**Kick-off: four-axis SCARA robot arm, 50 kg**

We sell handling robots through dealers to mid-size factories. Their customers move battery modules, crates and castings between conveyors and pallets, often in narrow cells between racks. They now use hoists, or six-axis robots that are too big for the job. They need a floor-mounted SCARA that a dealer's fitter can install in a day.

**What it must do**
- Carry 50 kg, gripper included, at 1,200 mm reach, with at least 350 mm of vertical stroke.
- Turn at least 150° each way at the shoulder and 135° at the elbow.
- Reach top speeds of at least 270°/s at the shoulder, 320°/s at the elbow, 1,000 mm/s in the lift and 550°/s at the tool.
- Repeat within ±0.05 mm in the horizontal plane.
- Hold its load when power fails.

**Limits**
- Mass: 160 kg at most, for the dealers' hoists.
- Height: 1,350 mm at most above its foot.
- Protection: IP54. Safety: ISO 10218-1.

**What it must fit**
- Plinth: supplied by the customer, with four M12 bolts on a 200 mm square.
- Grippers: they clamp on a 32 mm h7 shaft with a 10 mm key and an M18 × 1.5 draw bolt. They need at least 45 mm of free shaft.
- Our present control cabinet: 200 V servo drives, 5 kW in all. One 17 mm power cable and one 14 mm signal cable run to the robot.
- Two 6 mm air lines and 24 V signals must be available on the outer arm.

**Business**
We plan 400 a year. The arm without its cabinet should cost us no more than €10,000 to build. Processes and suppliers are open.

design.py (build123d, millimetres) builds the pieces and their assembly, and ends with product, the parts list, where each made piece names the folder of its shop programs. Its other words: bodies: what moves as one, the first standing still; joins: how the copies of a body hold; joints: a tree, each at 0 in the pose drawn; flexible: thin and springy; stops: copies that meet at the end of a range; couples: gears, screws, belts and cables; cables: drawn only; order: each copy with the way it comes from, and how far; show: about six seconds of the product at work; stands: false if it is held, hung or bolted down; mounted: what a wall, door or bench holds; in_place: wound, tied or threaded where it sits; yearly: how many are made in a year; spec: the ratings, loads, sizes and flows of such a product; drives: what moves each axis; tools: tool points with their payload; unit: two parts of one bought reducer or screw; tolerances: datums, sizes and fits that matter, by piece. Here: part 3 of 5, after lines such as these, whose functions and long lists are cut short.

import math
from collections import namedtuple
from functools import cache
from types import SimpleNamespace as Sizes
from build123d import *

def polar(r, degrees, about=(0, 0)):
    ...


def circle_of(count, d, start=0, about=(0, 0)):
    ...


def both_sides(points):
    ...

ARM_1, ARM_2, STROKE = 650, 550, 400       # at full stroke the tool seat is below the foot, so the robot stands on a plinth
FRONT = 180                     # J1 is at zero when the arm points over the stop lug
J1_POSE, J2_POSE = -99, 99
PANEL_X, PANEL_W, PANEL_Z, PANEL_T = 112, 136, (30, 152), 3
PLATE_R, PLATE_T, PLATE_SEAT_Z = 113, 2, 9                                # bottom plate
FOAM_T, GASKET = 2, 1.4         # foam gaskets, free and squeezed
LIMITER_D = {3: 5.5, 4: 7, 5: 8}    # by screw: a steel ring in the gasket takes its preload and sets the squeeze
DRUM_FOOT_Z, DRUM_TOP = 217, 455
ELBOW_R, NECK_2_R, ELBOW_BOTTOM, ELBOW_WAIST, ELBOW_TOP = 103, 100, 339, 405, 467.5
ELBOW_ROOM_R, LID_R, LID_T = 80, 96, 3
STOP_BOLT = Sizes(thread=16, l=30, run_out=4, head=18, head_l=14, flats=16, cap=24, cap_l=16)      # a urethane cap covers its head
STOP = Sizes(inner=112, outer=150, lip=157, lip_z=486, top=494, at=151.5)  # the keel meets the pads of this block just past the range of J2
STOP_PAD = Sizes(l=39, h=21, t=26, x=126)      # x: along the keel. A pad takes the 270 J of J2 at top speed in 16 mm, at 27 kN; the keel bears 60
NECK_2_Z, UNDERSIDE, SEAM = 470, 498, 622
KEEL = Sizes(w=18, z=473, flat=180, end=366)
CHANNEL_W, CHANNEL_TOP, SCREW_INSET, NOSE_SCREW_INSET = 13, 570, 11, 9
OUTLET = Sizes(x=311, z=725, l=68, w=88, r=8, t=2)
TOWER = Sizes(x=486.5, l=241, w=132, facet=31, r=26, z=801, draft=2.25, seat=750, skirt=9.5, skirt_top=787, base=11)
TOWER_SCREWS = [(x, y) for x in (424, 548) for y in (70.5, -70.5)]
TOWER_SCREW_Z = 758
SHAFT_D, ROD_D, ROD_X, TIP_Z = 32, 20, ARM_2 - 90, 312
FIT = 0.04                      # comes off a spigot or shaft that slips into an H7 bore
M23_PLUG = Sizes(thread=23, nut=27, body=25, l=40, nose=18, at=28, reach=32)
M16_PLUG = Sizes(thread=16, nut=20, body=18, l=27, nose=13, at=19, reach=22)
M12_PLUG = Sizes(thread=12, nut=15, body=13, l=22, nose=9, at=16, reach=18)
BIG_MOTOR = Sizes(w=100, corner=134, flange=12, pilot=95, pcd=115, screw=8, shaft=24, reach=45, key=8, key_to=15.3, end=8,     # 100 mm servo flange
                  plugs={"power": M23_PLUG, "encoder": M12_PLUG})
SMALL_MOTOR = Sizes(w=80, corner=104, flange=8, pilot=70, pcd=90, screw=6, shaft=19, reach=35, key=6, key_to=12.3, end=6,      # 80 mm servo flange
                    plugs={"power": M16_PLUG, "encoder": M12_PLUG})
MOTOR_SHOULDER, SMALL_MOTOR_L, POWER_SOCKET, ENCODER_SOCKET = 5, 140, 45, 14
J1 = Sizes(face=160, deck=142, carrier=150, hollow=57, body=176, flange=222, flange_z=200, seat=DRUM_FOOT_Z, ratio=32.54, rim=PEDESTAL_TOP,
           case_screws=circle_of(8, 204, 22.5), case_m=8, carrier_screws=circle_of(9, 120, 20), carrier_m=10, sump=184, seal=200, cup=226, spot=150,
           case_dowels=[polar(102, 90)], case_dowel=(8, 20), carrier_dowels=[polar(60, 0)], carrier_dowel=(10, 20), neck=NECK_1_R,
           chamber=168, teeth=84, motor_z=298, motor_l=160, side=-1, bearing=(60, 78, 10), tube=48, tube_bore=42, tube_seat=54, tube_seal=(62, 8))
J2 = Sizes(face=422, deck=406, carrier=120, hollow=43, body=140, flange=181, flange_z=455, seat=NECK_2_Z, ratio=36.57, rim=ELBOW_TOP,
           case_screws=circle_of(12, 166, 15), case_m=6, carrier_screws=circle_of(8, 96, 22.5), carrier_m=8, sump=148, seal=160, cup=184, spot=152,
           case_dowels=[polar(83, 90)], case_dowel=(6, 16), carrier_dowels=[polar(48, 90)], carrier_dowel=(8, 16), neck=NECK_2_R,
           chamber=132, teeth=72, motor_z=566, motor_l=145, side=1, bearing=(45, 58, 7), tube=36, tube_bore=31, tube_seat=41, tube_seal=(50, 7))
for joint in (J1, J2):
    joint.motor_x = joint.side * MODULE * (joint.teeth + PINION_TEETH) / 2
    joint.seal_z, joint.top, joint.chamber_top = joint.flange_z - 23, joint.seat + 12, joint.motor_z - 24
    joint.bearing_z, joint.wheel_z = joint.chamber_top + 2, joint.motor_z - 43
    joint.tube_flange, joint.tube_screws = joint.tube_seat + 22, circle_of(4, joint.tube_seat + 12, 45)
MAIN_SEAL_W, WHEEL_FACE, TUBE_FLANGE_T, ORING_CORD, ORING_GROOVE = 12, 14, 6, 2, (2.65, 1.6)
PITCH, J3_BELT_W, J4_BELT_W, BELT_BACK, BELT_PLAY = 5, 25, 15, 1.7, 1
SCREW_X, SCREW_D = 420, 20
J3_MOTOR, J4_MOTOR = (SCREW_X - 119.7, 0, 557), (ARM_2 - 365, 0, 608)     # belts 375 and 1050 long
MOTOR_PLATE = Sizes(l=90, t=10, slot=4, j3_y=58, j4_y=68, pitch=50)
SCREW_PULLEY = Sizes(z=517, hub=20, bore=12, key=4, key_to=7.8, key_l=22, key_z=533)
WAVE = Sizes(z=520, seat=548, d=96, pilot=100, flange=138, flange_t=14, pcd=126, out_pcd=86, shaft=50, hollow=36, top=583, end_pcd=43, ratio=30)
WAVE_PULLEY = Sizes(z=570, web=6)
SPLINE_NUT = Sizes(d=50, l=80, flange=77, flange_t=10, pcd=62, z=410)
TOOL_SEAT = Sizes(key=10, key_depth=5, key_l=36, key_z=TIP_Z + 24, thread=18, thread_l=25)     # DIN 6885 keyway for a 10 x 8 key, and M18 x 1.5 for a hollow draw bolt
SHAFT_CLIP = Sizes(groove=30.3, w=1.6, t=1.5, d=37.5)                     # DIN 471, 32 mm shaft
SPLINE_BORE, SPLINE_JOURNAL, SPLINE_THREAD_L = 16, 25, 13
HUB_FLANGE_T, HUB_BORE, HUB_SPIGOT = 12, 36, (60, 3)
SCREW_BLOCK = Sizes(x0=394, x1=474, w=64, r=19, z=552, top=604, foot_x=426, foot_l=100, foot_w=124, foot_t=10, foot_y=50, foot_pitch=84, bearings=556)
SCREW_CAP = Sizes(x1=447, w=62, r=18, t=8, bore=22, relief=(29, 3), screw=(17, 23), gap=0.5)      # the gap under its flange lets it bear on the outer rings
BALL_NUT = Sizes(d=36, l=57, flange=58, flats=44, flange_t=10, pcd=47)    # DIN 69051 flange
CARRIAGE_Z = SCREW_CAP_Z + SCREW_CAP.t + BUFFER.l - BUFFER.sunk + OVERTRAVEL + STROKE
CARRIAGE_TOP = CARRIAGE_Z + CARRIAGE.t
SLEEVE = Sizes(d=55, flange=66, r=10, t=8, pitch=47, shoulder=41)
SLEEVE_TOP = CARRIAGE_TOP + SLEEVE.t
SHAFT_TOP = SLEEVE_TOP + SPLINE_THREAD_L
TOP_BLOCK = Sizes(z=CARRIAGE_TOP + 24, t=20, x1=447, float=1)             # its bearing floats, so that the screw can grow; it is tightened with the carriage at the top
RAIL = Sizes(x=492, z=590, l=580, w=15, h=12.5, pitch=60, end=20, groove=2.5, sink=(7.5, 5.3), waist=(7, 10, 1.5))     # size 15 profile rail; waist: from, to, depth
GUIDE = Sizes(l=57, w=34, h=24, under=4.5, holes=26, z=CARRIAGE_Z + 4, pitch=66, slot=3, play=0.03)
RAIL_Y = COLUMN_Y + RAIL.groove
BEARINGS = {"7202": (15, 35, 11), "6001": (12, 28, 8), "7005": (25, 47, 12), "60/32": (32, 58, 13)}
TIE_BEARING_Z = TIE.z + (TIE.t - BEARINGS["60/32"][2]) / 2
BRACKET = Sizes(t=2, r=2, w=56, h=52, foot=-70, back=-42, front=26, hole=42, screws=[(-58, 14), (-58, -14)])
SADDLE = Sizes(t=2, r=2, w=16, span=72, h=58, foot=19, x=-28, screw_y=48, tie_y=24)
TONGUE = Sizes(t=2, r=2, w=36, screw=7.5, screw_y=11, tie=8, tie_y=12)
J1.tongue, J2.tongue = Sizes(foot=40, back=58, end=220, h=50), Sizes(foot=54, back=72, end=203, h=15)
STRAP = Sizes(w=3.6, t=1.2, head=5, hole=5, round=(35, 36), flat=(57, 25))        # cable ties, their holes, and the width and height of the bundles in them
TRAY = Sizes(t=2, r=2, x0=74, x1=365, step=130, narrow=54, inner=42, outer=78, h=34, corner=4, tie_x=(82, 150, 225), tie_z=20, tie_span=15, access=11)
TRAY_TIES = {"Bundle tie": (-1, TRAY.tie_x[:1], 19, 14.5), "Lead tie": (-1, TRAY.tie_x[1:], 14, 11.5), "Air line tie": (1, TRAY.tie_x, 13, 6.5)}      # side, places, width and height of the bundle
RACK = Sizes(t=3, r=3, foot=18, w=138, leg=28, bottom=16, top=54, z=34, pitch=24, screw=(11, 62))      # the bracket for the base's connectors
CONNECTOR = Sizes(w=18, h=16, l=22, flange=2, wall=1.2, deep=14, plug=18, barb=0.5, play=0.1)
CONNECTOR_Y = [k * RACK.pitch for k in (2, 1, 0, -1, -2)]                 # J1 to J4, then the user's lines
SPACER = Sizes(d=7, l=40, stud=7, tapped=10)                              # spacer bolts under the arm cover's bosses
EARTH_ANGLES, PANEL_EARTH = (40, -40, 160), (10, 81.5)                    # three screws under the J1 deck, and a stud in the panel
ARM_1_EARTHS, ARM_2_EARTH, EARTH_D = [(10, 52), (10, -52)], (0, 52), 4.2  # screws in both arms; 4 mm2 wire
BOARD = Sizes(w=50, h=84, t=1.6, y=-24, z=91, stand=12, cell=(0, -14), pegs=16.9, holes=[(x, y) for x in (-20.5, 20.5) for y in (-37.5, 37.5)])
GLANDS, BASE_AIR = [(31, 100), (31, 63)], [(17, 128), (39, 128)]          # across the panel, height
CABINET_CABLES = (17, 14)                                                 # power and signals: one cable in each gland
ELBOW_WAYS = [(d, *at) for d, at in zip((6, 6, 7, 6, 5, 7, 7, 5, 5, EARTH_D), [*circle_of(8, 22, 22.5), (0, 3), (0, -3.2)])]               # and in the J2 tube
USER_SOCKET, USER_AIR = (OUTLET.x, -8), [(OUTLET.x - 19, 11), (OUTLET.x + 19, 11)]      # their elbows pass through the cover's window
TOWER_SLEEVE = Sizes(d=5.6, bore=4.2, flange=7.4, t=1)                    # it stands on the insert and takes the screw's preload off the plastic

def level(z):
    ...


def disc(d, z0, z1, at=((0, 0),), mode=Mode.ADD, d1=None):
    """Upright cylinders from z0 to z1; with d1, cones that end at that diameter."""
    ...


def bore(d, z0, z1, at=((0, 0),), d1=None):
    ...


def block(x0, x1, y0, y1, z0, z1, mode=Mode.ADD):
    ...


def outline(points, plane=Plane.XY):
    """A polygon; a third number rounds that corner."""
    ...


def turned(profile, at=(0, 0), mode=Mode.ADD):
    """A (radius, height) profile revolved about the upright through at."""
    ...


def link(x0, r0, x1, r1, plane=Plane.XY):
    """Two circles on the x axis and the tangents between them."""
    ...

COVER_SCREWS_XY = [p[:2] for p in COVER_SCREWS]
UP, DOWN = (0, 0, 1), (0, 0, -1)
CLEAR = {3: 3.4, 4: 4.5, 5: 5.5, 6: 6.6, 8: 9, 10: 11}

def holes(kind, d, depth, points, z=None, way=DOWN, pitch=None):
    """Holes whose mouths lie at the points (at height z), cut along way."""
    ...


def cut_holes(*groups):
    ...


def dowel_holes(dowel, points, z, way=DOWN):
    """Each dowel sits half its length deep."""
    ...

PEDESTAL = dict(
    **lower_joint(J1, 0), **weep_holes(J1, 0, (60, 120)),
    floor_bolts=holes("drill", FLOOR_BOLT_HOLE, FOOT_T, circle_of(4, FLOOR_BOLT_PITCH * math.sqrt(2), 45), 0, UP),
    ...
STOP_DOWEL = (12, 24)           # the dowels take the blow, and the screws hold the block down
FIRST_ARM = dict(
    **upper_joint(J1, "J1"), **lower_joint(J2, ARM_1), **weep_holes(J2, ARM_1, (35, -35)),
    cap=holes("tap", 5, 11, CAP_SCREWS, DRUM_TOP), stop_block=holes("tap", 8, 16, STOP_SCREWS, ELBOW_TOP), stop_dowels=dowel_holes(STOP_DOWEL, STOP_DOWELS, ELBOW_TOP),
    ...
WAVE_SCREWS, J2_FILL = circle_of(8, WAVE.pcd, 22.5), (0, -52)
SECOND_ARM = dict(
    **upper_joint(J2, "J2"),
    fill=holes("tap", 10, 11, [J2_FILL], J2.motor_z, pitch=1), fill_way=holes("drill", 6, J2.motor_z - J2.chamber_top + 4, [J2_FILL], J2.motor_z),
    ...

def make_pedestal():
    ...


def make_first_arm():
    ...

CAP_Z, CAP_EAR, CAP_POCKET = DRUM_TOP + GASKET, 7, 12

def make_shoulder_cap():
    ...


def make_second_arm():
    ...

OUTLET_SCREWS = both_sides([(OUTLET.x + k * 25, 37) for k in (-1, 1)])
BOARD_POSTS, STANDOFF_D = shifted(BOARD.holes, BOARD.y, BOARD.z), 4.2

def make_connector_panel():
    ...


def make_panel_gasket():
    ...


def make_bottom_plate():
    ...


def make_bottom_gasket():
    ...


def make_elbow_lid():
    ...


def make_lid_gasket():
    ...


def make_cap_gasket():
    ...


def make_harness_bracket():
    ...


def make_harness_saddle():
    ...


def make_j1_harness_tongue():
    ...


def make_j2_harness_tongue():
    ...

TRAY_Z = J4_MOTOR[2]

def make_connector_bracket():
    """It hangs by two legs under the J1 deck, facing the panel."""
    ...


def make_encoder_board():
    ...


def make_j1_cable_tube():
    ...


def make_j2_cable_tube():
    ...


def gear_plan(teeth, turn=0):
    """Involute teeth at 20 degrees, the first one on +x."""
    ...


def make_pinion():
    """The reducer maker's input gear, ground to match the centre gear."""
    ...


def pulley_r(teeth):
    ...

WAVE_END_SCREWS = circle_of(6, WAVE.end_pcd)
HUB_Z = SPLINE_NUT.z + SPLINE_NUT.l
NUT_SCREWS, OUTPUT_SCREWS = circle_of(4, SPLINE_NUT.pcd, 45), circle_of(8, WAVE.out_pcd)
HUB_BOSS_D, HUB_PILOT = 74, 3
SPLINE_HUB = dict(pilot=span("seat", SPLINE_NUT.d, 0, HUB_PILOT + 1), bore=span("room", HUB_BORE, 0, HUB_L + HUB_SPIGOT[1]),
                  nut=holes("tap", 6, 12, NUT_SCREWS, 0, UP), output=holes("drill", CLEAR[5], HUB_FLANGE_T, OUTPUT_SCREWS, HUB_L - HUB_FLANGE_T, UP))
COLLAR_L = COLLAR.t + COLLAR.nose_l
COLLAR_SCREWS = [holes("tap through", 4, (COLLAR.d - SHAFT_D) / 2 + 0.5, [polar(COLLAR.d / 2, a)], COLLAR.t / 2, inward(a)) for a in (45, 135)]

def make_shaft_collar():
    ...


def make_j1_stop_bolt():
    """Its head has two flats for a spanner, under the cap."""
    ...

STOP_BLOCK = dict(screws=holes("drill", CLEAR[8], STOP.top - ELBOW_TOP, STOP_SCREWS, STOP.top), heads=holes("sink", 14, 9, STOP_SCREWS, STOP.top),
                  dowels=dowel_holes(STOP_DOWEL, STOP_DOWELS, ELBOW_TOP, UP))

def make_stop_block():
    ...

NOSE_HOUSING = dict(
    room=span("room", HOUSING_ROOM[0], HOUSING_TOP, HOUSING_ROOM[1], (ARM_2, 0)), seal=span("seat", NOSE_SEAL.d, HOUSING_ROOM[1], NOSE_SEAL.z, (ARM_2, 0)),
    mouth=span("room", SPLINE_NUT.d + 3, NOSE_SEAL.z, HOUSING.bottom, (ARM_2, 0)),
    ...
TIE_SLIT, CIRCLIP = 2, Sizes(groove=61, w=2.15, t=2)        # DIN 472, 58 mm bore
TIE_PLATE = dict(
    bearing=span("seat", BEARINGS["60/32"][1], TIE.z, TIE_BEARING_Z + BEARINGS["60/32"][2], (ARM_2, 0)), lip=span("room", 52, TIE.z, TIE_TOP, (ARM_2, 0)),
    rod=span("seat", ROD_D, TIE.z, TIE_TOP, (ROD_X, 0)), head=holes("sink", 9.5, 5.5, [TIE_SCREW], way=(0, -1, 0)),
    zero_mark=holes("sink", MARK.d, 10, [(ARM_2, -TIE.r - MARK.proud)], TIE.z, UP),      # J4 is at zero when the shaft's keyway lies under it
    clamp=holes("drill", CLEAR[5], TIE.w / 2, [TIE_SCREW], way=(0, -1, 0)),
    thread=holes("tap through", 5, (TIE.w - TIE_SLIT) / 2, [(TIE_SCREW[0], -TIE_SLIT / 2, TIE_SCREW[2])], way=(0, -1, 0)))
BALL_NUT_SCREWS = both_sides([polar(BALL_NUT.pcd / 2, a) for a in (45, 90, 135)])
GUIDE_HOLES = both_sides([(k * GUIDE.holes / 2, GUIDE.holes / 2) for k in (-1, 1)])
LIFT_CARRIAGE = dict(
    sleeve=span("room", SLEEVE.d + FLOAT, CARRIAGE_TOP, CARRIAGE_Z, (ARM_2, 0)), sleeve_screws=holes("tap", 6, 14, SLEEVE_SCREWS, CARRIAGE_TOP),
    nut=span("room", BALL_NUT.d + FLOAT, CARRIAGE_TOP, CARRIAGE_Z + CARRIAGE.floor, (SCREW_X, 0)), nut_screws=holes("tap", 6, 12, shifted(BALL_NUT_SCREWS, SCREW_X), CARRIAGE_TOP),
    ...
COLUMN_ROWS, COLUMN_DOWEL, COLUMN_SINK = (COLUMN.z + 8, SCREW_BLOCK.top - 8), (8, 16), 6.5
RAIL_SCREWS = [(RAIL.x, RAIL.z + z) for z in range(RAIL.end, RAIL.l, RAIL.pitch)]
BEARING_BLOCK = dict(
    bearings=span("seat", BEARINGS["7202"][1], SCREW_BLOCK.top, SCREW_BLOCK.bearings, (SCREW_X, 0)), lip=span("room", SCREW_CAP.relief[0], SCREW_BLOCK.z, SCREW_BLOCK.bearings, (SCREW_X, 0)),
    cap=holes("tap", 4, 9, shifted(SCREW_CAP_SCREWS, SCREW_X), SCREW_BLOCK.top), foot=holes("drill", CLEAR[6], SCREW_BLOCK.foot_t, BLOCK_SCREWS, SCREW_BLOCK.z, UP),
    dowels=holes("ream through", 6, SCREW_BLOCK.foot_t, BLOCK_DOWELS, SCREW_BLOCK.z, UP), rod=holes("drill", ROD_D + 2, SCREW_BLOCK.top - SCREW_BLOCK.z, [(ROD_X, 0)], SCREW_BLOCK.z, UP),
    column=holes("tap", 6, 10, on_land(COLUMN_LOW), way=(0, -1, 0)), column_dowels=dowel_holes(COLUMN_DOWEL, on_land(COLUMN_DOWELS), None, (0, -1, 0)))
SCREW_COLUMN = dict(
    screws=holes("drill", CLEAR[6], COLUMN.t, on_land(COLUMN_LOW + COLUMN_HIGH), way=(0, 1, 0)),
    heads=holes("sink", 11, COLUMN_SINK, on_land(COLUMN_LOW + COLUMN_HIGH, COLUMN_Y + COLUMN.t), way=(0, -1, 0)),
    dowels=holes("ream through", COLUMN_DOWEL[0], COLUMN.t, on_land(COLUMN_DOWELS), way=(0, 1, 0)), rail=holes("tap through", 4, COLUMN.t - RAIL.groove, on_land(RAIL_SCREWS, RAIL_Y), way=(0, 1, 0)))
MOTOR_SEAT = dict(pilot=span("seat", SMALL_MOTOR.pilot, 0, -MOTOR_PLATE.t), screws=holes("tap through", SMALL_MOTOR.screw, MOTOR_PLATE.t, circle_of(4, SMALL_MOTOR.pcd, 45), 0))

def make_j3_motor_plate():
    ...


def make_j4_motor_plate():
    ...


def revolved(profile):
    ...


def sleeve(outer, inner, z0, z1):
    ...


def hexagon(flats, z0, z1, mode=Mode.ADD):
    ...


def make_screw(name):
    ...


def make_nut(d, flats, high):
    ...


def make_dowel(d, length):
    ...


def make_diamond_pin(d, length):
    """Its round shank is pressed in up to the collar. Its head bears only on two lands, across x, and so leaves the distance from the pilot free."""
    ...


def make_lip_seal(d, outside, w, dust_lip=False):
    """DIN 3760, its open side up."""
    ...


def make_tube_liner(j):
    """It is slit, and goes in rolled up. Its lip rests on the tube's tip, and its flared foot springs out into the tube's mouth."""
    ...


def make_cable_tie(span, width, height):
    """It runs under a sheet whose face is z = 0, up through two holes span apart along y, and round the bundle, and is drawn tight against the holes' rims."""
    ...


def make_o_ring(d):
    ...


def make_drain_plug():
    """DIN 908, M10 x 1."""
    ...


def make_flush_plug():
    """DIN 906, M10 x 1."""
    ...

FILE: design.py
def main_bearing_line(j, gap):
    """Where case and carrier meet: the pin ring stands between the carrier's two flanges."""
    r, low, high = j.carrier / 2 + gap, j.flange_z - 8 + gap, j.seat - 4 - gap
    return [(r, low), (r - 8, low), (r - 8, high), (r, high)]


def make_reducer_case(j):
    r, (groove, deep), z = (j.body - FIT) / 2, ORING_GROOVE, j.seat + 4
    with BuildPart() as case:
        turned([(j.carrier / 2 + 0.1, j.seal_z - 1), *main_bearing_line(j, 0.1), (j.carrier / 2 + 0.1, j.top), (r - 1, j.top), (r, j.top - 1),
                (r, z + groove), (r - deep, z + groove), (r - deep, z), (r, z), (r, j.seat), (j.flange / 2, j.seat), (j.flange / 2, j.flange_z),
                (j.body / 2, j.flange_z), (j.body / 2, j.seal_z), (j.body / 2 - 1, j.seal_z - 1)])
        bore(CLEAR[j.case_m], j.flange_z, j.seat, j.case_screws)
        bore(j.case_dowel[0], j.flange_z, j.seat, j.case_dowels)
    return case.part


def carrier_threads(j):
    return holes("tap", j.carrier_m, 2.2 * j.carrier_m, j.carrier_screws, j.face, UP)


def make_reducer_carrier(j):
    r, socket = (j.carrier - FIT) / 2, j.bearing[0] / 2 + 0.05
    with BuildPart() as carrier:
        turned([(j.hollow / 2, j.face), (r - 0.5, j.face), (r, j.face + 0.5), *main_bearing_line(j, -FIT / 2), (r, j.top), (socket + 4, j.top), (socket + 4, j.top - 12),
                (socket, j.top - 12), (socket, j.top - 24), (j.hollow / 2, j.top - 24)])
        cut_holes(carrier_threads(j), dowel_holes(j.carrier_dowel, j.carrier_dowels, j.face, UP))
    return carrier.part


def make_centre_gear(j):
    """Its small wheel drives the reducer's crank gears; the large one meshes with the motor's pinion."""
    r, inner, top = j.bearing[0] / 2, j.tube / 2 + 1.5, j.bearing_z + j.bearing[2]
    with BuildPart() as gear:
        extrude(level(j.wheel_z) * gear_plan(j.teeth, 180 / j.teeth), WHEEL_FACE, dir=UP)
        turned([(0, j.top - 23.9), (r, j.top - 23.9), (r, j.top - 11.9), (r + 3.5, j.top - 11.9), (r + 3.5, j.wheel_z + 1), (r + 2, j.wheel_z + 1), (r + 2, j.bearing_z),
                (r, j.bearing_z), (r, top - 0.5), (r - 0.5, top), (0, top)])
        bore(2 * inner, j.top - 24, top)
    return gear.part


def socket_places(m, length):
    """The power and the encoder socket, on the motor's +x side."""
    return [Plane((m.w / 2, 0, length - back), x_dir=(0, 1, 0), z_dir=(1, 0, 0)).location for back in (POWER_SOCKET, ENCODER_SOCKET)]


SOCKET_L = 10


def make_motor_case(m, length):
    """An AC servo: flange on z = 0, stator, then the encoder's cap."""
    bolts, rotor = circle_of(4, m.pcd, 45), 0.55 * m.w
    with BuildPart() as case:
        with BuildSketch():
            Rectangle(m.w, m.w)
            Circle(m.corner / 2, mode=Mode.INTERSECT)
        extrude(amount=length - 28)
        with BuildSketch(level(length - 28)):
            RegularPolygon(m.w / 2, 8, major_radius=False, rotation=22.5)
        extrude(amount=28)
        with BuildSketch(level(m.flange)):
            with Locations(*bolts):
                RectangleRounded(2.4 * m.screw, 2.4 * m.screw, m.screw)
        extrude(amount=length, mode=Mode.SUBTRACT)
        turned([(0, 0), ((m.pilot - FIT) / 2, 0), ((m.pilot - FIT) / 2, -2.5), (m.pilot / 2 - 0.5, -3), (0, -3)])
        for place, plug in zip(socket_places(m, length), m.plugs.values()):
            with Locations(place):
                disc(plug.thread, -1, SOCKET_L)
        bore(CLEAR[m.screw], 0, m.flange, bolts)
        bore(m.shaft + 6.1, -3, length - 12)
        bore(rotor + 1, 19.9, length - 54.9)
        bore(rotor + 1, length - 21, length - 12)
    return case.part


def shaft_end(m):
    return holes("tap", m.end, 2.5 * m.end, [(0, 0)], -m.reach, UP)


def make_motor_rotor(m, length):
    """Keyed shaft, magnets and encoder disc."""
    r, rotor = (m.shaft - FIT / 2) / 2, 0.55 * m.w
    with BuildPart() as shaft:
        turned([(0, -m.reach), (r - 0.5, -m.reach), (r, 0.5 - m.reach), (r, -MOTOR_SHOULDER), (m.shaft / 2 + 3, -MOTOR_SHOULDER), (m.shaft / 2 + 3, length - 16), (0, length - 16)])
        disc(rotor, 20, length - 55)
        disc(rotor - 6, length - 18, length - 16)
        block(0, m.key_to - 0.3, -m.key / 2 + 0.01, m.key / 2 - 0.01, 3 - m.reach, -MOTOR_SHOULDER - 3)
        cut_holes(shaft_end(m))
    return shaft.part


def make_plug(p):
    """A keyed, angled plug with a coupling nut; its cable leaves along +x."""
    with BuildPart() as plug:
        turned([(p.thread / 2, 2), (p.nut / 2, 2), (p.nut / 2, SOCKET_L + 1), (p.body / 2, SOCKET_L + 2), (p.body / 2, p.l - 1), (p.body / 2 - 1, p.l), (0, p.l), (0, SOCKET_L), (p.thread / 2, SOCKET_L)])
        with Locations(Plane.YZ):
            disc(p.nose, 0, p.reach, [(0, p.at)])
    return plug.part


WAVE_THREADS = dict(output=holes("tap", 5, 10, OUTPUT_SCREWS, WAVE.z, UP), end=holes("tap", 3, 8, WAVE_END_SCREWS, WAVE.top))


def make_wave_case():
    r, top = (WAVE.pilot - FIT) / 2, WAVE.seat + WAVE.flange_t
    with BuildPart() as case:
        turned([(44.1, WAVE.z + 16.1), (r - 0.5, WAVE.z + 16.1), (r, WAVE.z + 16.6), (r, WAVE.seat), (WAVE.flange / 2, WAVE.seat), (WAVE.flange / 2, top), (48, top), (46, top + 6),
                (WAVE.shaft / 2 + 0.05, top + 6), (WAVE.shaft / 2 + 0.05, top - 4), (41, top - 4), (41, WAVE.seat + 4.1), (48.1, WAVE.seat + 4.1), (48.1, WAVE.seat - 4.1), (44.1, WAVE.seat - 4.1)])
        bore(CLEAR[5], WAVE.seat, top, WAVE_SCREWS)
    return case.part


def make_wave_output():
    with BuildPart() as output:
        turned([(HUB_SPIGOT[0] / 2, WAVE.z), (WAVE.d / 2, WAVE.z), (WAVE.d / 2, WAVE.z + 16), (44, WAVE.z + 16), (44, WAVE.seat - 4), (48, WAVE.seat - 4), (48, WAVE.seat + 4), (40, WAVE.seat + 4),
                (40, WAVE.z + 18), (WAVE.shaft / 2 + 0.05, WAVE.z + 18), (WAVE.shaft / 2 + 0.05, WAVE.z + 4), (HUB_SPIGOT[0] / 2, WAVE.z + 4)])
        cut_holes(WAVE_THREADS["output"])
    return output.part


def make_wave_generator():
    r = (WAVE.shaft - FIT) / 2
    with BuildPart() as generator:
        turned([(WAVE.hollow / 2, WAVE.z + 6), (r, WAVE.z + 6), (r, WAVE.z + 18.1), (39.5, WAVE.z + 18.1), (39.5, WAVE.seat + 2), (r + 4, WAVE.seat + 2), (r + 4, WAVE.seat + WAVE.flange_t - 4.1),
                (r, WAVE.seat + WAVE.flange_t - 4.1), (r, WAVE.top - 0.5), (r - 0.5, WAVE.top), (WAVE.hollow / 2, WAVE.top)])
        cut_holes(WAVE_THREADS["end"])
    return generator.part


SPLINE_TRACKS, SPLINE_BALL = circle_of(4, SHAFT_D + 1), 4


SHAFT_CLIP_TOP = TIE_BEARING_Z - COLLAR_L


def make_spline_shaft():
    """Its lower end is the tool seat: 32 h7, hollow, with a keyway on the far side and a thread in the bore. A circlip under the collars takes the upper stop's blow."""
    r = (SHAFT_D - FIT / 2) / 2
    with BuildPart() as shaft:
        turned([(SPLINE_BORE / 2, TIP_Z), (r - 1, TIP_Z), (r, TIP_Z + 1), (r, SHAFT_CLIP_TOP - SHAFT_CLIP.w), (SHAFT_CLIP.groove / 2, SHAFT_CLIP_TOP - SHAFT_CLIP.w),
                (SHAFT_CLIP.groove / 2, SHAFT_CLIP_TOP), (r, SHAFT_CLIP_TOP), (r, CARRIAGE_Z), (SPLINE_JOURNAL / 2, CARRIAGE_Z), (SPLINE_JOURNAL / 2, SHAFT_TOP - 1),
                (SPLINE_JOURNAL / 2 - 1, SHAFT_TOP), (SPLINE_BORE / 2, SHAFT_TOP)])
        bore(SPLINE_BALL, SPLINE_NUT.z - 2, CARRIAGE_Z, SPLINE_TRACKS)
        bore(TOOL_SEAT.thread, TIP_Z, TIP_Z + TOOL_SEAT.thread_l)
        with BuildSketch(Plane.XZ.offset(SHAFT_D / 2)):
            with Locations((0, TOOL_SEAT.key_z)):
                SlotOverall(TOOL_SEAT.key_l, TOOL_SEAT.key, rotation=90)
        extrude(amount=-TOOL_SEAT.key_depth, mode=Mode.SUBTRACT)
    return shaft.part


def make_shaft_circlip():
    with BuildPart() as clip:
        turned([(SHAFT_CLIP.groove / 2, -SHAFT_CLIP.t), (SHAFT_CLIP.d / 2, -SHAFT_CLIP.t), (SHAFT_CLIP.d / 2, 0), (SHAFT_CLIP.groove / 2, 0)])
        block(-2, 2, 0, -SHAFT_CLIP.d, -SHAFT_CLIP.t, 0, Mode.SUBTRACT)
    return clip.part


def rail_section(play=0):
    """Across x, and up from its base on y = 0; the balls run in its waist."""
    (low, high, deep), half = RAIL.waist, RAIL.w / 2 + play
    side = [(half, 0), (half, low - 1 + play), (half - deep, low + play), (half - deep, high - play), (half, high + 1 - play), (half, RAIL.h + play)]
    return outline([*side, *((-x, y) for x, y in side[::-1])])


def make_rail():
    with BuildPart() as rail:
        extrude(rail_section(), RAIL.l, dir=UP)
        places = [(0, RAIL.h, z - RAIL.z) for _, z in RAIL_SCREWS]
        cut_holes(holes("drill", CLEAR[4], RAIL.h, places, way=(0, -1, 0)), holes("sink", *RAIL.sink, places, way=(0, -1, 0)))
    return rail.part


GUIDE_THREADS = holes("tap", 4, 6, [(x, GUIDE.h, z) for x, z in GUIDE_HOLES], way=(0, -1, 0))


def make_guide_block():
    with BuildPart() as guide:
        block(-GUIDE.w / 2, GUIDE.w / 2, GUIDE.under, GUIDE.h, -GUIDE.l / 2, GUIDE.l / 2)
        extrude(rail_section(GUIDE.play), GUIDE.l, both=True, mode=Mode.SUBTRACT)
        cut_holes(GUIDE_THREADS)
    return guide.part


def make_stop_cap():
    s = STOP_BOLT
    return revolved([(0, -s.cap_l), (s.cap / 2 - 1, -s.cap_l), (s.cap / 2, 1 - s.cap_l), (s.cap / 2, 0), (s.head / 2, 0), (s.head / 2, -s.head_l), (0, -s.head_l)])


def make_stop_pad():
    with BuildPart() as pad:
        Box(STOP_PAD.l, STOP_PAD.t, STOP_PAD.h)
    return pad.part


def make_spline_nut():
    r, top, n = SPLINE_NUT.d / 2, HUB_Z, SPLINE_NUT
    with BuildPart() as nut:
        turned([(SHAFT_D / 2 + 0.03, n.z), (r - 1, n.z), (r, n.z + 1), (r, top - n.flange_t), (n.flange / 2, top - n.flange_t), (n.flange / 2, top), (r - FIT / 2, top), (r - FIT / 2, top + HUB_PILOT),
                (SHAFT_D / 2 + 0.03, top + HUB_PILOT)])
        disc(SPLINE_BALL - 0.06, n.z + 4, top - 2, SPLINE_TRACKS)        # the rows of balls
        bore(CLEAR[6], top - n.flange_t, top, NUT_SCREWS)
        bore(10.6, top - n.flange_t, top - 4, NUT_SCREWS)
    return nut.part


LOCKNUTS = {25: Sizes(outside=38, face=32, high=7, slot=5), 12: Sizes(outside=22, face=17, high=5.4, slot=3)}


def make_locknut(d):
    """A slotted bearing nut with a friction ring; it bears on z = 0."""
    n = LOCKNUTS[d]
    with BuildPart() as nut:
        turned([(d / 2, 0), (n.face / 2, 0), (n.outside / 2, 1.5), (n.outside / 2, n.high), (d / 2, n.high)])
        with PolarLocations(n.outside / 2, 4):
            Box(4, n.slot, 2 * n.high, mode=Mode.SUBTRACT)
    return nut.part


SCREW_END_Z, SCREW_SHOULDER_Z = SCREW_PULLEY.z - 7.5, SCREW_BLOCK.bearings + 2 * BEARINGS["7202"][2]


def make_screw_key():
    """DIN 6885 A."""
    p = SCREW_PULLEY
    with BuildPart() as key:
        with BuildSketch(Plane.YZ.offset(p.key_to - 0.3)):
            with Locations((0, p.key_z)):
                SlotOverall(p.key_l, p.key - 0.02, rotation=90)
        extrude(amount=-p.key)
    return key.part


def make_ball_screw():
    seat, top, r = SCREW_PULLEY.bore / 2, TOP_BLOCK.z, SCREW_D / 2
    with BuildPart() as screw:
        turned([(0, SCREW_END_Z), (seat - 0.6, SCREW_END_Z), (seat, SCREW_END_Z + 0.6), (seat, SCREW_PULLEY.z + 2), (seat - 0.01, SCREW_PULLEY.z + 2), (seat - 0.01, SCREW_BLOCK.bearings + 0.5),
                (7.5, SCREW_BLOCK.bearings + 0.5), (7.5, SCREW_SHOULDER_Z), (r, SCREW_SHOULDER_Z), (r, top - 4), (8, top - 4), (8, top), (6, top), (6, top + 9.5), (5.5, top + 10), (0, top + 10)])
        add(make_screw_key(), mode=Mode.SUBTRACT)
    return screw.part


def make_ball_nut():
    n = BALL_NUT
    with BuildPart() as nut:
        with BuildSketch():
            Circle(n.flange / 2)
            Rectangle(n.flats, n.flange, mode=Mode.INTERSECT)
        extrude(amount=-n.flange_t)
        disc(n.d - FIT, 0, n.l - n.flange_t)
        bore(SCREW_D + 0.1, -n.flange_t, n.l)
        bore(CLEAR[6], -n.flange_t, 0, BALL_NUT_SCREWS)
    return nut.part


def make_belt(motor_x, motor_teeth, x, teeth, width):
    r0, r1 = pulley_r(motor_teeth), pulley_r(teeth)
    lean = math.degrees(math.asin((r1 - r0) / (x - motor_x)))
    run = (x - motor_x) * math.cos(math.radians(lean))
    with BuildPart() as belt:
        with BuildSketch():
            add(link(motor_x, r0 + BELT_BACK, x, r1 + BELT_BACK))
            add(link(motor_x, r0, x, r1), mode=Mode.SUBTRACT)
            start = polar(r0 - 0.5, 90 + lean, (motor_x, 0))
            with Locations(*both_sides([polar(s, lean, start) for s in range(20, int(run) - 18, PITCH)])):     # teeth of the free spans
                RegularPolygon(1.5, 6)
        extrude(amount=width)
    return belt.part


def make_circlip():
    with BuildPart() as clip:
        turned([(26.5, 0), (CIRCLIP.groove / 2, 0), (CIRCLIP.groove / 2, CIRCLIP.t), (26.5, CIRCLIP.t)])
        block(20, 32, -4, 4, 0, CIRCLIP.t, Mode.SUBTRACT)
    return clip.part


GLAND = Sizes(thread=25, l=11, flats=29, high=33, bore=18)


def make_gland():
    with BuildPart() as gland:
        disc(GLAND.thread, -GLAND.l, 14)
        hexagon(GLAND.flats, 0, 7)
        with BuildPart():
            turned([(0, 11), (15.8, 11), (15.8, 24), (14.5, 29.5), (11, GLAND.high), (0, GLAND.high)])
            hexagon(GLAND.flats, 11, GLAND.high, Mode.INTERSECT)
        bore(GLAND.bore, -GLAND.l, GLAND.high)
    return gland.part


def make_gland_seal(d):
    return sleeve(GLAND.bore, d, GLAND.high - 16, GLAND.high - 1)


def make_harness_socket():
    """Its flange bears on z = 0, and a barb on each side wall snaps behind the bracket. One corner of its mouth is filled, as the key."""
    c, w, h = CONNECTOR, CONNECTOR.w / 2 - CONNECTOR.play, CONNECTOR.h / 2 - CONNECTOR.play
    with BuildPart() as socket:
        block(-w - c.flange, w + c.flange, -h - c.flange, h + c.flange, 0, c.flange)
        block(-w, w, -h, h, -c.l, 0)
        for side in (1, -1):
            catch = -RACK.t - c.play
            extrude(outline([(side * w, catch), (side * (c.w / 2 + c.barb), catch), (side * w, catch - 4)], Plane.XZ), 3, both=True)
        extrude(level(c.flange) * connector_mouth(), c.deep, dir=DOWN, mode=Mode.SUBTRACT)
    return socket.part


def connector_mouth():
    w, h = (size / 2 - CONNECTOR.play - CONNECTOR.wall for size in (CONNECTOR.w, CONNECTOR.h))
    return outline([(-w, -h), (w, -h), (w, h - 3), (w - 3, h), (-w, h)])


def make_harness_plug():
    c = CONNECTOR
    with BuildPart() as plug:
        extrude(level(c.flange) * connector_mouth(), c.deep, dir=DOWN)
        block(-c.w / 2, c.w / 2, -c.h / 2, c.h / 2, c.flange, c.plug)
    return plug.part


AIR = Sizes(thread=12, l=13, shoulder=17, body=13, deep=21, nose=11, at=15, reach=17)
USER = Sizes(thread=16, l=17, shoulder=22, shoulder_t=4)
USER_PLUG = Sizes(thread=16, nut=20, body=18, l=22, nose=9, at=16.5, reach=19)

def make_bulkhead(b):
    """An elbow that bears on z = 0 from inside a wall; its lead leaves along +x."""
    with BuildPart() as fitting:
        turned([(0, -b.deep), (b.body / 2, -b.deep), (b.body / 2, -4), (b.shoulder / 2, -4), (b.shoulder / 2, 0), (b.thread / 2, 0), (b.thread / 2, b.l), (b.thread / 4, b.l), (b.thread / 4, 1), (0, 1)])
        with Locations(Plane.YZ):
            disc(b.nose, 0, b.reach, [(0, -b.at)])
    return fitting.part


def make_user_socket():
    """A feed-through that bears on z = 0 from inside a wall, and takes a plug on each side."""
    r, t = USER.thread / 2, USER.shoulder_t
    return revolved([(0, -t - SOCKET_L), (r, -t - SOCKET_L), (r, -t), (USER.shoulder / 2, -t), (USER.shoulder / 2, 0), (r, 0), (r, USER.l), (r / 2, USER.l), (r / 2, 1), (0, 1)])


def make_tower_limiter():
    s, top = TOWER_SLEEVE, TOWER_SCREW_Z - TOWER.seat
    return revolved([(s.bore / 2, 0), (s.d / 2, 0), (s.d / 2, top), (s.flange / 2, top), (s.flange / 2, top + s.t), (s.bore / 2, top + s.t)])


def make_button():
    """Its bezel stands over the actuator, so that only a fingertip presses it."""
    return revolved([(0, -26), (7, -26), (7, -14), (8, -14), (8, 0), (11, 0), (11, 7), (10, 8), (8.5, 8), (8, 3.5), (6.5, 3.5), (6.5, 4.5), (0, 4.5)])


def make_grommet(ways):
    """It grips each cable, at the upper end of the length that twists."""
    r, t = BRACKET.hole / 2 + 0.3, BRACKET.t       # squeezed in its hole
    with BuildPart() as grommet:
        turned([(0, -3), (r + 2, -3), (r + 2, 0), (r, 0), (r, t), (r + 2, t), (r + 2, t + 3), (0, t + 3)])
        for d, *at in ways:
            bore(d, -3, t + 3, [at])
    return grommet.part


def make_shaft_plug():
    r = SPLINE_BORE / 2
    return revolved([(0, -10), (r - 1, -10), (r + 0.3, -6), (r, -6), (r, 0), (r + 2.5, 0), (r + 2.5, 2), (0, 2)])


LUG = Sizes(t=0.8, barrel=9, l=14, washer=0.6)


def make_earth_lug():
    """An angled ring terminal for M5."""
    with BuildPart() as lug:
        extrude(link(0, 5, LUG.barrel, 3.5), LUG.t, dir=UP)
        disc(6.4, 0, LUG.l, [(LUG.barrel, 0)])
        bore(5.3, 0, LUG.t)
        bore(EARTH_D, LUG.l - 6, LUG.l, [(LUG.barrel, 0)])
    return lug.part


def make_earth_stud():
    """Self-clinching, M5; its head lies flush at z = 0."""
    return revolved([(0, 0), (2.5, 0), (2.5, 12), (0, 12)])


STANDOFF_THREAD = 6.5


def make_standoff():
    """Self-clinching and blind, so that the panel stays tight."""
    return revolved([(0, 0), (STANDOFF_D / 2, 0), (STANDOFF_D / 2, BOARD.stand), (1.5, BOARD.stand), (1.5, BOARD.stand - STANDOFF_THREAD), (0, BOARD.stand - STANDOFF_THREAD)])


def make_spacer_bolt():
    r, top = SPACER.d / 2, SPACER.l + SPACER.stud
    return revolved([(2.5, 0), (r, 0), (r, SPACER.l), (2.5, SPACER.l), (2.5, top - 0.5), (2, top), (0, top), (0, SPACER.tapped), (2.5, SPACER.tapped)])


# ---------------------------------------------------------------- places
ON_BASE = Location()
ON_ARM_1 = Rot(0, 0, FRONT + J1_POSE)
ON_ARM_2 = ON_ARM_1 * Pos(ARM_1, 0, 0) * Rot(0, 0, J2_POSE)
ON_TOOL, ON_SCREW, ON_ROD = (ON_ARM_2 * Pos(x, 0, 0) for x in (ARM_2, SCREW_X, ROD_X))
ELBOW = ON_ARM_1 * Pos(ARM_1, 0, 0)
FLIP = Rot(180, 0, 0)
SQUEEZE = (FOAM_T - GASKET) / 2
PANEL = Plane((PANEL_X + GASKET, 0, 0), x_dir=(0, 1, 0), z_dir=(1, 0, 0)).location
BOARD_PLACE = PANEL * Pos(BOARD.y, BOARD.z, PANEL_T - BOARD.stand) * Rot(0, 180, 0)
OUTLET_PLACE = ON_ARM_2 * Pos(0, 0, OUTLET.z + GASKET)
EARTHS = [*(Pos(*p) * Rot(0, 0, 180 + a) * FLIP for p, a in zip(PEDESTAL["earth"].at, EARTH_ANGLES)), PANEL * Pos(*PANEL_EARTH, 0) * FLIP,
          *(ON_ARM_1 * Pos(*p) for p in FIRST_ARM["J1 earth"].at), ON_ARM_2 * Pos(*ARM_2_EARTH, J2.motor_z) * Rot(0, 0, 90)]
PANEL_STUD = EARTHS[3]
CONNECTORS = [Plane((RACK.t, y, RACK.z), x_dir=(0, 1, 0), z_dir=(1, 0, 0)).location for y in CONNECTOR_Y]
# flange, size, length, the way its sockets face, and the turn of its plugs
MOTORS = {"J1": (ON_ARM_1 * Pos(J1.motor_x, 0, J1.motor_z), BIG_MOTOR, J1.motor_l, 0, 0), "J2": (ON_ARM_2 * Pos(J2.motor_x, 0, J2.motor_z), BIG_MOTOR, J2.motor_l, 90, 0),
          "J3": (ON_ARM_2 * Pos(*J3_MOTOR), SMALL_MOTOR, SMALL_MOTOR_L, -90, 180), "J4": (ON_ARM_2 * Pos(*J4_MOTOR), SMALL_MOTOR, SMALL_MOTOR_L, -90, 180)}
FLANGE = {name: motor[0] for name, motor in MOTORS.items()}
CASE = {name: motor[0] * Rot(0, 0, motor[3]) for name, motor in MOTORS.items()}
SHAFT_END = {name: FLANGE[name] * Pos(0, 0, -BIG_MOTOR.reach - 1) for name in ("J1", "J2")} | {
    name: ON_ARM_2 * Pos(*motor[:2], pulley.z) for name, motor, pulley in (("J3", J3_MOTOR, SCREW_PULLEY), ("J4", J4_MOTOR, WAVE_PULLEY))}      # where the end washer bears
PLUG = {(name, kind): CASE[name] * place * Rot(0, 0, motor[4]) for name, motor in MOTORS.items() for kind, place in zip(motor[1].plugs, socket_places(*motor[1:3]))}
ON_TONGUES = [ON_ARM_1 * Pos(0, 0, J1.motor_z), ELBOW * Pos(0, 0, J2.deck) * Rot(0, 180, 0)]
TIES = [place * Pos(j.tongue.end - TONGUE.tie, 0, j.tongue.h) for place, j in zip(ON_TONGUES, (J1, J2))]
SADDLE_TOP = J1.deck - SADDLE.h + SADDLE.t / 2
ON_RAIL = ON_ARM_2 * Pos(RAIL.x, RAIL_Y, 0) * Rot(0, 0, 180)
STOP_PADS = [ELBOW * Rot(0, 0, side * STOP.at) * Pos(STOP_PAD.x, side * (KEEL.w + STOP_PAD.t) / 2, STOP.top - STOP_PAD.h / 2) for side in (1, -1)]
ON_STOP_BOLT = ON_ARM_1 * Pos(*FIRST_ARM["stop_bolt"].at[0])
AIR_PLACES = [*(PANEL * Pos(y, z, 0) * Rot(0, 0, -90) for y, z in BASE_AIR), *(OUTLET_PLACE * Pos(x, y, 0) * Rot(0, 0, 90) for x, y in USER_AIR)]
USER_PLACE = OUTLET_PLACE * Pos(*USER_SOCKET, 0) * Rot(0, 0, -90)
USER_PLUG_PLACE = USER_PLACE * Pos(0, 0, -USER.shoulder_t) * FLIP
COLLARS = [ON_TOOL * Pos(0, 0, TIE_BEARING_Z + BEARINGS["60/32"][2] + COLLAR_L) * Rot(0, 180, 0), ON_TOOL * Pos(0, 0, TIE_BEARING_Z - COLLAR_L)]
BEARING_PLACES = {"J1 gear bearing": (J1.bearing, [ON_ARM_1 * Pos(0, 0, J1.bearing_z)]), "J2 gear bearing": (J2.bearing, [ON_ARM_2 * Pos(0, 0, J2.bearing_z)]),
                  "Screw bearing": (BEARINGS["7202"], [ON_SCREW * Pos(0, 0, SCREW_BLOCK.bearings + k * BEARINGS["7202"][2]) for k in (0, 1)]),
                  "Top bearing": (BEARINGS["6001"], [ON_SCREW * Pos(0, 0, TOP_BLOCK.z)]),
                  "Carriage bearing": (BEARINGS["7005"], [ON_TOOL * Pos(0, 0, z) for z in (CARRIAGE_Z, SLEEVE_TOP - BEARINGS["7005"][2])]),
                  "Tie bearing": (BEARINGS["60/32"], [ON_TOOL * Pos(0, 0, TIE_BEARING_Z)])}
WASHER_T = {8: 3, 6: 2}             # DIN 440, on the motors' shaft ends
PLATE_WASHER_T = 1.6


def over(place, group, grip=0):
    """Where the heads stand of screws that go into these holes through grip of other pieces."""
    way = Vector(group.way)
    return [place * Plane(Vector(p) - way * grip, z_dir=-way).location for p in group.at]


def radial(place, group, x=0):
    """The mouths of these holes, each with its x axis pointing away from the joint at x."""
    return [place * Plane(p, x_dir=(p[0] - x, p[1], 0), z_dir=-Vector(group.way)).location for p in group.at]


def at_points(place, points, z, turn=Location()):
    return [place * Pos(x, y, z) * turn for x, y in points]


# name: standard, body, places. They go in with threadlocker, but for the earth screws and those beside plastic (cover, tower and outlet), which it would crack.
# The reducers' carriers and the J1 and J2 motors are bedded on liquid gasket.
SCREWS = {
    "J1 case screw": ("ISO4762 M8x30", "first arm", over(ON_ARM_1, FIRST_ARM["J1 case"], J1.seat - J1.flange_z)),
    "J1 carrier screw": ("ISO4762 M10x35", "pedestal", over(ON_BASE, carrier_threads(J1), J1.face - J1.deck)),
    "J1 tube screw": ("ISO4762 M4x12", "pedestal", over(ON_BASE, PEDESTAL["tube_screws"], TUBE_FLANGE_T)),
    "J1 motor screw": ("ISO4762 M8x25", "first arm", over(ON_ARM_1, FIRST_ARM["J1 motor_screws"], BIG_MOTOR.flange)),
    "J1 pinion screw": ("ISO4762 M8x20", "J1 rotor", [SHAFT_END["J1"] * Pos(0, 0, -WASHER_T[8]) * FLIP]),
    "J1 tongue screw": ("ISO4762 M5x10", "first arm", over(ON_ARM_1, FIRST_ARM["J1 bracket"], TONGUE.t)),
    "Earth screw": ("ISO4762 M5x8", "pedestal", over(ON_BASE, PEDESTAL["earth"], LUG.washer + LUG.t)),
    "First arm earth screw": ("ISO4762 M5x8", "first arm", over(ON_ARM_1, FIRST_ARM["J1 earth"], LUG.washer + LUG.t)),
    "Second arm earth screw": ("ISO4762 M5x8", "second arm", over(ON_ARM_2, SECOND_ARM["J2 earth"], LUG.washer + LUG.t)),
    "Connector bracket screw": ("ISO4762 M5x10", "pedestal", over(ON_BASE, PEDESTAL["rack"], RACK.t)),
    "Bottom plate screw": ("ISO7380 M4x10", "pedestal", over(ON_BASE, PEDESTAL["plate_screws"], GASKET + PLATE_T)),
    "Panel screw": ("ISO4762 M4x12", "pedestal", over(ON_BASE, PEDESTAL["panel"], GASKET + PANEL_T)),
    "Board screw": ("ISO7380 M3x6", "pedestal", at_points(BOARD_PLACE, BOARD.holes, BOARD.t)),
    "Cap screw": ("ISO4762 M5x16", "first arm", over(ON_ARM_1, FIRST_ARM["cap"], GASKET + CAP_EAR)),
    "Stop block screw": ("ISO4762 M8x30", "first arm", over(ON_ARM_1, FIRST_ARM["stop_block"], STOP.top - ELBOW_TOP - STOP_BLOCK["heads"].depth)),
    "Lid screw": ("ISO7380 M4x12", "first arm", over(ON_ARM_1, FIRST_ARM["lid"], GASKET + LID_T)),
    "J1 saddle screw": ("ISO4762 M5x10", "pedestal", over(ON_BASE, PEDESTAL["saddle"], SADDLE.t)),
    "J2 tongue screw": ("ISO4762 M5x10", "first arm", over(ON_ARM_1, FIRST_ARM["tongue"], TONGUE.t)),
    "J2 case screw": ("ISO4762 M6x25", "second arm", over(ON_ARM_2, SECOND_ARM["J2 case"], J2.seat - J2.flange_z)),
    "J2 carrier screw": ("ISO4762 M8x30", "first arm", over(ELBOW, carrier_threads(J2), J2.face - J2.deck)),
    "J2 tube screw": ("ISO4762 M4x12", "first arm", over(ON_ARM_1, FIRST_ARM["tube_screws"], TUBE_FLANGE_T)),
    "J2 motor screw": ("ISO4762 M8x25", "second arm", over(ON_ARM_2, SECOND_ARM["J2 motor_screws"], BIG_MOTOR.flange)),
    "J2 pinion screw": ("ISO4762 M8x20", "J2 rotor", [SHAFT_END["J2"] * Pos(0, 0, -WASHER_T[8]) * FLIP]),
    "J2 bracket screw": ("ISO4762 M5x10", "second arm", over(ON_ARM_2, SECOND_ARM["J2 bracket"], BRACKET.t)),
    "J3 motor screw": ("ISO4762 M6x16", "second arm", over(FLANGE["J3"], MOTOR_SEAT["screws"], SMALL_MOTOR.flange)),
    "J3 plate screw": ("ISO4762 M6x20", "second arm", over(ON_ARM_2, SECOND_ARM["j3_plate"], MOTOR_PLATE.t + PLATE_WASHER_T)),
    "J3 pulley screw": ("ISO4762 M6x20", "J3 rotor", [SHAFT_END["J3"] * Pos(0, 0, -WASHER_T[6]) * FLIP]),
    "J4 motor screw": ("ISO4762 M6x16", "second arm", over(FLANGE["J4"], MOTOR_SEAT["screws"], SMALL_MOTOR.flange)),
    "J4 plate screw": ("ISO4762 M6x25", "second arm", over(ON_ARM_2, SECOND_ARM["j4_plate"], MOTOR_PLATE.t + TRAY.t + PLATE_WASHER_T)),
    "J4 pulley screw": ("ISO4762 M6x16", "J4 rotor", [SHAFT_END["J4"] * Pos(0, 0, -WASHER_T[6]) * FLIP]),
    "J4 case screw": ("ISO4762 M5x25", "second arm", over(ON_ARM_2, SECOND_ARM["wave_screws"], WAVE.flange_t)),
    "J4 output screw": ("ISO4762 M5x20", "spline hub", over(ON_TOOL, WAVE_THREADS["output"], HUB_FLANGE_T)),
    "J4 input screw": ("ISO4762 M3x12", "wave generator", over(ON_TOOL, WAVE_THREADS["end"], WAVE_PULLEY.web)),
    "Spline nut screw": ("ISO4762 M6x14", "spline hub", over(ON_TOOL * Pos(0, 0, HUB_Z), SPLINE_HUB["nut"], 4)),
    "Block screw": ("ISO4762 M6x20", "second arm", over(ON_ARM_2, SECOND_ARM["block"], SCREW_BLOCK.foot_t)),
    "Block cap screw": ("ISO4762 M4x16", "second arm", over(ON_ARM_2, BEARING_BLOCK["cap"], SCREW_CAP.gap + SCREW_CAP.t)),
    "Column screw": ("ISO4762 M6x12", "second arm", over(ON_ARM_2, SCREW_COLUMN["heads"], -COLUMN_SINK)),
    "Rail screw": ("ISO4762 M4x14", "second arm", over(ON_ARM_2, SCREW_COLUMN["rail"], RAIL.h - RAIL.sink[1])),
    "Guide screw": ("ISO4762 M4x25", "carriage", over(ON_ARM_2, LIFT_CARRIAGE["guides"])),
    "Ball nut screw": ("ISO4762 M6x20", "carriage", over(ON_ARM_2, LIFT_CARRIAGE["nut_screws"], BALL_NUT.flange_t)),
    "Sleeve screw": ("ISO4762 M6x20", "carriage", over(ON_ARM_2, LIFT_CARRIAGE["sleeve_screws"], SLEEVE.t)),
    "Rod screw": ("ISO4762 M8x25", "carriage", [ON_ROD * Pos(0, 0, CARRIAGE_TOP)]),
    "Tie clamp screw": ("ISO4762 M5x25", "carriage", over(ON_ARM_2, TIE_PLATE["head"], -TIE_PLATE["head"].depth)),
    "Collar screw": ("ISO4026 M4x8", "tool shaft", [over(place, group, -1 - FIT / 4)[0] for place in COLLARS for group in COLLAR_SCREWS]),
    "Housing screw": ("ISO4762 M4x20", "second arm", over(ON_ARM_2, NOSE_HOUSING["heads"], -NOSE_HOUSING["heads"].depth)),
    "Housing plug": ("ISO4026 M6x6", "second arm", over(ON_ARM_2, NOSE_HOUSING["plug"], -1.5)),
    "Cover screw": ("ISO4762 M5x60", "second arm", at_points(ON_ARM_2, COVER_SCREWS_XY, CHANNEL_TOP, FLIP)),
    "Tower screw": ("ISO4762 M4x16", "second arm", at_points(ON_ARM_2, TOWER_SCREWS, TOWER_SCREW_Z + TOWER_SLEEVE.t)),
    "Outlet screw": ("ISO7380 M3x8", "second arm", at_points(OUTLET_PLACE, OUTLET_SCREWS, OUTLET.t)),
}
# gasket: screw, body, places of its limiters
LIMITERS = {"Bottom": (4, "pedestal", over(ON_BASE, PEDESTAL["plate_screws"])), "Panel": (4, "pedestal", over(ON_BASE, PEDESTAL["panel"])),
            "Cap": (5, "first arm", over(ON_ARM_1, FIRST_ARM["cap"])), "Lid": (4, "first arm", over(ON_ARM_1, FIRST_ARM["lid"])),
            "Cover": (5, "second arm", at_points(ON_ARM_2, COVER_SCREWS_XY, SEAM)), "Outlet": (3, "second arm", at_points(ON_ARM_2, OUTLET_SCREWS, OUTLET.z))}
# name: size, body, the piece that it is pressed into, and the middle of each dowel, with z out of that piece
DIAMOND_PINS = {"J1 carrier dowel": (J1.carrier_dowel, "pedestal", "Pedestal", radial(ON_BASE, PEDESTAL["dowels"])),
                "J1 case dowel": (J1.case_dowel, "first arm", "First arm", radial(ON_ARM_1, FIRST_ARM["J1 dowels"])),
                "J2 carrier dowel": (J2.carrier_dowel, "first arm", "First arm", radial(ON_ARM_1, FIRST_ARM["dowels"], ARM_1)),
                "J2 case dowel": (J2.case_dowel, "second arm", "Second arm", radial(ON_ARM_2, SECOND_ARM["J2 dowels"]))}
DOWELS = {**DIAMOND_PINS,
          "Stop dowel": (STOP_DOWEL, "first arm", "First arm", over(ON_ARM_1, FIRST_ARM["stop_dowels"])),
          "Block dowel": ((6, 16), "second arm", "Second arm", over(ON_ARM_2, SECOND_ARM["block_dowels"])),
          "Column dowel": (COLUMN_DOWEL, "second arm", "Bearing block", over(ON_ARM_2, BEARING_BLOCK["column_dowels"]))}


def limiters(name):
    screw, _, places = LIMITERS[name]
    return [place * sleeve(LIMITER_D[screw], CLEAR[screw], 0, GASKET) for place in places]


def dowels(name):
    (d, length), _, _, places = DOWELS[name]
    make_pin = make_diamond_pin if name in DIAMOND_PINS else make_dowel
    return [place * Pos(0, 0, -length / 2) * make_pin(d, length) for place in places]


def tray_ties(name):
    side, places, width, height = TRAY_TIES[name]
    return [ON_ARM_2 * Plane((x, side * (TRAY.outer - TRAY.t), TRAY_Z + TRAY.tie_z), x_dir=(1, 0, 0), z_dir=(0, -side, 0)).location * make_cable_tie(TRAY.tie_span, width, height) for x in places]


def screws(name):
    standard, _, places = SCREWS[name]
    return [place * make_screw(standard) for place in places]


def rings(name, make_ring):
    sizes, places = BEARING_PLACES[name]
    return [place * make_ring(*sizes) for place in places]


def o_ring_d(seat):
    return round(seat - 2 * ORING_GROOVE[1], 1)


def tube_groove_z(j):
    return j.deck + (j.face - j.deck - 1 + ORING_GROOVE[0]) / 2


def case_groove_z(j):
    return j.seat + 4 + ORING_GROOVE[0] / 2


if __name__ == "__main__":
    pinion, collar = make_pinion(), make_shaft_collar()
    lift_case, lift_rotor = make_motor_case(SMALL_MOTOR, SMALL_MOTOR_L), make_motor_rotor(SMALL_MOTOR, SMALL_MOTOR_L)
    assembly = Compound(children=[
        ON_BASE * make_pedestal(),  # Pedestal-1
        Pos(0, 0, PLATE_SEAT_Z - FOAM_T + SQUEEZE) * make_bottom_gasket(),  # Bottom gasket-1
        Pos(0, 0, PLATE_SEAT_Z - GASKET - PLATE_T) * make_bottom_plate(),  # Bottom plate-1
        PANEL * Pos(0, 0, SQUEEZE - FOAM_T) * make_panel_gasket(),  # Panel gasket-1
        PANEL * make_connector_panel(),  # Connector panel-1
        *[place * make_gland() for place in at_points(PANEL, GLANDS, PANEL_T)],  # Gland
        *[place * make_nut(GLAND.thread, 29, 4) for place in at_points(PANEL, GLANDS, -4)],  # Gland nut
        PANEL * Pos(*GLANDS[0], PANEL_T) * make_gland_seal(CABINET_CABLES[0]),  # Power gland seal-1
        PANEL * Pos(*GLANDS[1], PANEL_T) * make_gland_seal(CABINET_CABLES[1]),  # Signal gland seal-1
        *[place * sleeve(10, 5.3, 0, LUG.washer) for place in EARTHS],  # Earth lock washer
        *[place * Pos(0, 0, LUG.washer) * make_earth_lug() for place in EARTHS],  # Earth lug
        PANEL_STUD * Pos(0, 0, -PANEL_T) * make_earth_stud(),  # Earth stud-1
        PANEL_STUD * Pos(0, 0, LUG.washer + LUG.t) * make_nut(5, 8, 4.7),  # Earth nut-1
        *[place * make_bulkhead(AIR) for place in AIR_PLACES],  # Air coupling
        *[place * Pos(0, 0, t) * make_nut(AIR.thread, 15, 4) for place, t in zip(AIR_PLACES, (PANEL_T, PANEL_T, OUTLET.t, OUTLET.t))],  # Coupling nut
        *[place * make_standoff() for place in at_points(PANEL, BOARD_POSTS, PANEL_T, FLIP)],  # Standoff
        BOARD_PLACE * make_encoder_board(),  # Encoder board-1
        ON_BASE * make_connector_bracket(),  # Connector bracket-1
        *[place * make_harness_socket() for place in CONNECTORS[:4]],  # Motor lead socket
        *[place * make_harness_plug() for place in CONNECTORS[:4]],  # Motor lead plug
        CONNECTORS[4] * make_harness_socket(),  # User lead socket-1
        CONNECTORS[4] * make_harness_plug(),  # User lead plug-1
        over(ON_BASE, PEDESTAL["drain"])[0] * make_drain_plug(),  # Drain plug-1
        *[over(place, hole, -1)[0] * make_flush_plug() for place, hole in ((ON_ARM_1, FIRST_ARM["fill"]), (ON_ARM_1, FIRST_ARM["drain"]), (ON_ARM_2, SECOND_ARM["fill"]))],  # Grease plug
        Pos(0, 0, J1.seal_z + MAIN_SEAL_W) * FLIP * make_lip_seal(J1.body, J1.seal, MAIN_SEAL_W, dust_lip=True),  # J1 main seal-1
        ON_BASE * make_reducer_carrier(J1),  # J1 reducer carrier-1
        ON_ARM_1 * make_reducer_case(J1),  # J1 reducer case-1
        ON_ARM_1 * make_centre_gear(J1),  # J1 centre gear-1
        Pos(0, 0, case_groove_z(J1)) * make_o_ring(o_ring_d(J1.body)),  # J1 case ring-1
        Pos(0, 0, J1.deck) * make_j1_cable_tube(),  # J1 cable tube-1
        Pos(0, 0, J1.deck) * make_tube_liner(J1),  # J1 tube liner-1
        Pos(0, 0, tube_groove_z(J1)) * make_o_ring(o_ring_d(J1.tube_seat)),  # J1 tube ring-1
        Pos(0, 0, J1.motor_z) * FLIP * make_lip_seal(J1.tube, *J1.tube_seal),  # J1 tube seal-1
        ON_ARM_1 * make_first_arm(),  # First arm-1
        CASE["J1"] * make_motor_case(BIG_MOTOR, J1.motor_l),  # J1 motor-1
        FLANGE["J1"] * make_motor_rotor(BIG_MOTOR, J1.motor_l),  # J1 motor rotor-1
        *[SHAFT_END[name] * pinion for name in ("J1", "J2")],  # Pinion
        *[SHAFT_END[name] * sleeve(28, 9, -WASHER_T[8], 0) for name in ("J1", "J2")],  # Pinion washer
        ON_TONGUES[0] * make_j1_harness_tongue(),  # J1 harness tongue-1
        ON_TONGUES[1] * make_j2_harness_tongue(),  # J2 harness tongue-1
        *[place * make_cable_tie(2 * TONGUE.tie_y, *STRAP.round) for place in TIES],  # Tongue tie
        Pos(SADDLE.x, 0, SADDLE_TOP) * make_cable_tie(2 * SADDLE.tie_y, *STRAP.flat),  # Saddle tie-1
        ON_ARM_2 * Pos(0, 0, J2.motor_z) * make_harness_bracket(),  # Harness bracket-1
        ON_ARM_2 * Pos(0, 0, J2.motor_z + BRACKET.h - BRACKET.t) * make_grommet(ELBOW_WAYS),  # J2 grommet-1
        ON_ARM_1 * Pos(0, 0, DRUM_TOP - SQUEEZE) * make_cap_gasket(),  # Cap gasket-1
        ON_ARM_1 * make_shoulder_cap(),  # Shoulder cap-1
        ON_ARM_1 * make_stop_block(),  # Stop block-1
        *[place * make_stop_pad() for place in STOP_PADS],  # Stop pad
        ON_STOP_BOLT * make_j1_stop_bolt(),  # J1 stop bolt-1
        ON_STOP_BOLT * make_stop_cap(),  # Stop cap-1
        Pos(SADDLE.x, 0, J1.deck) * Rot(0, 0, 90) * make_harness_saddle(),  # Harness saddle-1
        ELBOW * Pos(0, 0, ELBOW_BOTTOM - FOAM_T + SQUEEZE) * make_lid_gasket(),  # Lid gasket-1
        ELBOW * Pos(0, 0, ELBOW_BOTTOM - GASKET - LID_T) * make_elbow_lid(),  # Elbow lid-1
        ELBOW * Pos(0, 0, J2.seal_z + MAIN_SEAL_W) * FLIP * make_lip_seal(J2.body, J2.seal, MAIN_SEAL_W, dust_lip=True),  # J2 main seal-1
        ELBOW * make_reducer_carrier(J2),  # J2 reducer carrier-1
        ON_ARM_2 * make_reducer_case(J2),  # J2 reducer case-1
        ON_ARM_2 * make_centre_gear(J2),  # J2 centre gear-1
        ELBOW * Pos(0, 0, case_groove_z(J2)) * make_o_ring(o_ring_d(J2.body)),  # J2 case ring-1
        ELBOW * Pos(0, 0, J2.deck) * make_j2_cable_tube(),  # J2 cable tube-1
        ELBOW * Pos(0, 0, J2.deck) * make_tube_liner(J2),  # J2 tube liner-1
        ELBOW * Pos(0, 0, tube_groove_z(J2)) * make_o_ring(o_ring_d(J2.tube_seat)),  # J2 tube ring-1
        ELBOW * Pos(0, 0, J2.motor_z) * FLIP * make_lip_seal(J2.tube, *J2.tube_seal),  # J2 tube seal-1
        ON_ARM_2 * make_second_arm(),  # Second arm-1
        CASE["J2"] * make_motor_case(BIG_MOTOR, J2.motor_l),  # J2 motor-1
        FLANGE["J2"] * make_motor_rotor(BIG_MOTOR, J2.motor_l),  # J2 motor rotor-1
        *[CASE[name] * lift_case for name in ("J3", "J4")],  # Braked motor
        *[FLANGE[name] * lift_rotor for name in ("J3", "J4")],  # Braked motor rotor
        *[PLUG[name, "power"] * make_plug(M23_PLUG) for name in ("J1", "J2")],  # Large power plug
        *[PLUG[name, "power"] * make_plug(M16_PLUG) for name in ("J3", "J4")],  # Power plug
        *[PLUG[name, "encoder"] * make_plug(M12_PLUG) for name in MOTORS],  # Encoder plug
        FLANGE["J3"] * make_j3_motor_plate(),  # J3 motor plate-1
        FLANGE["J4"] * make_j4_motor_plate(),  # J4 motor plate-1
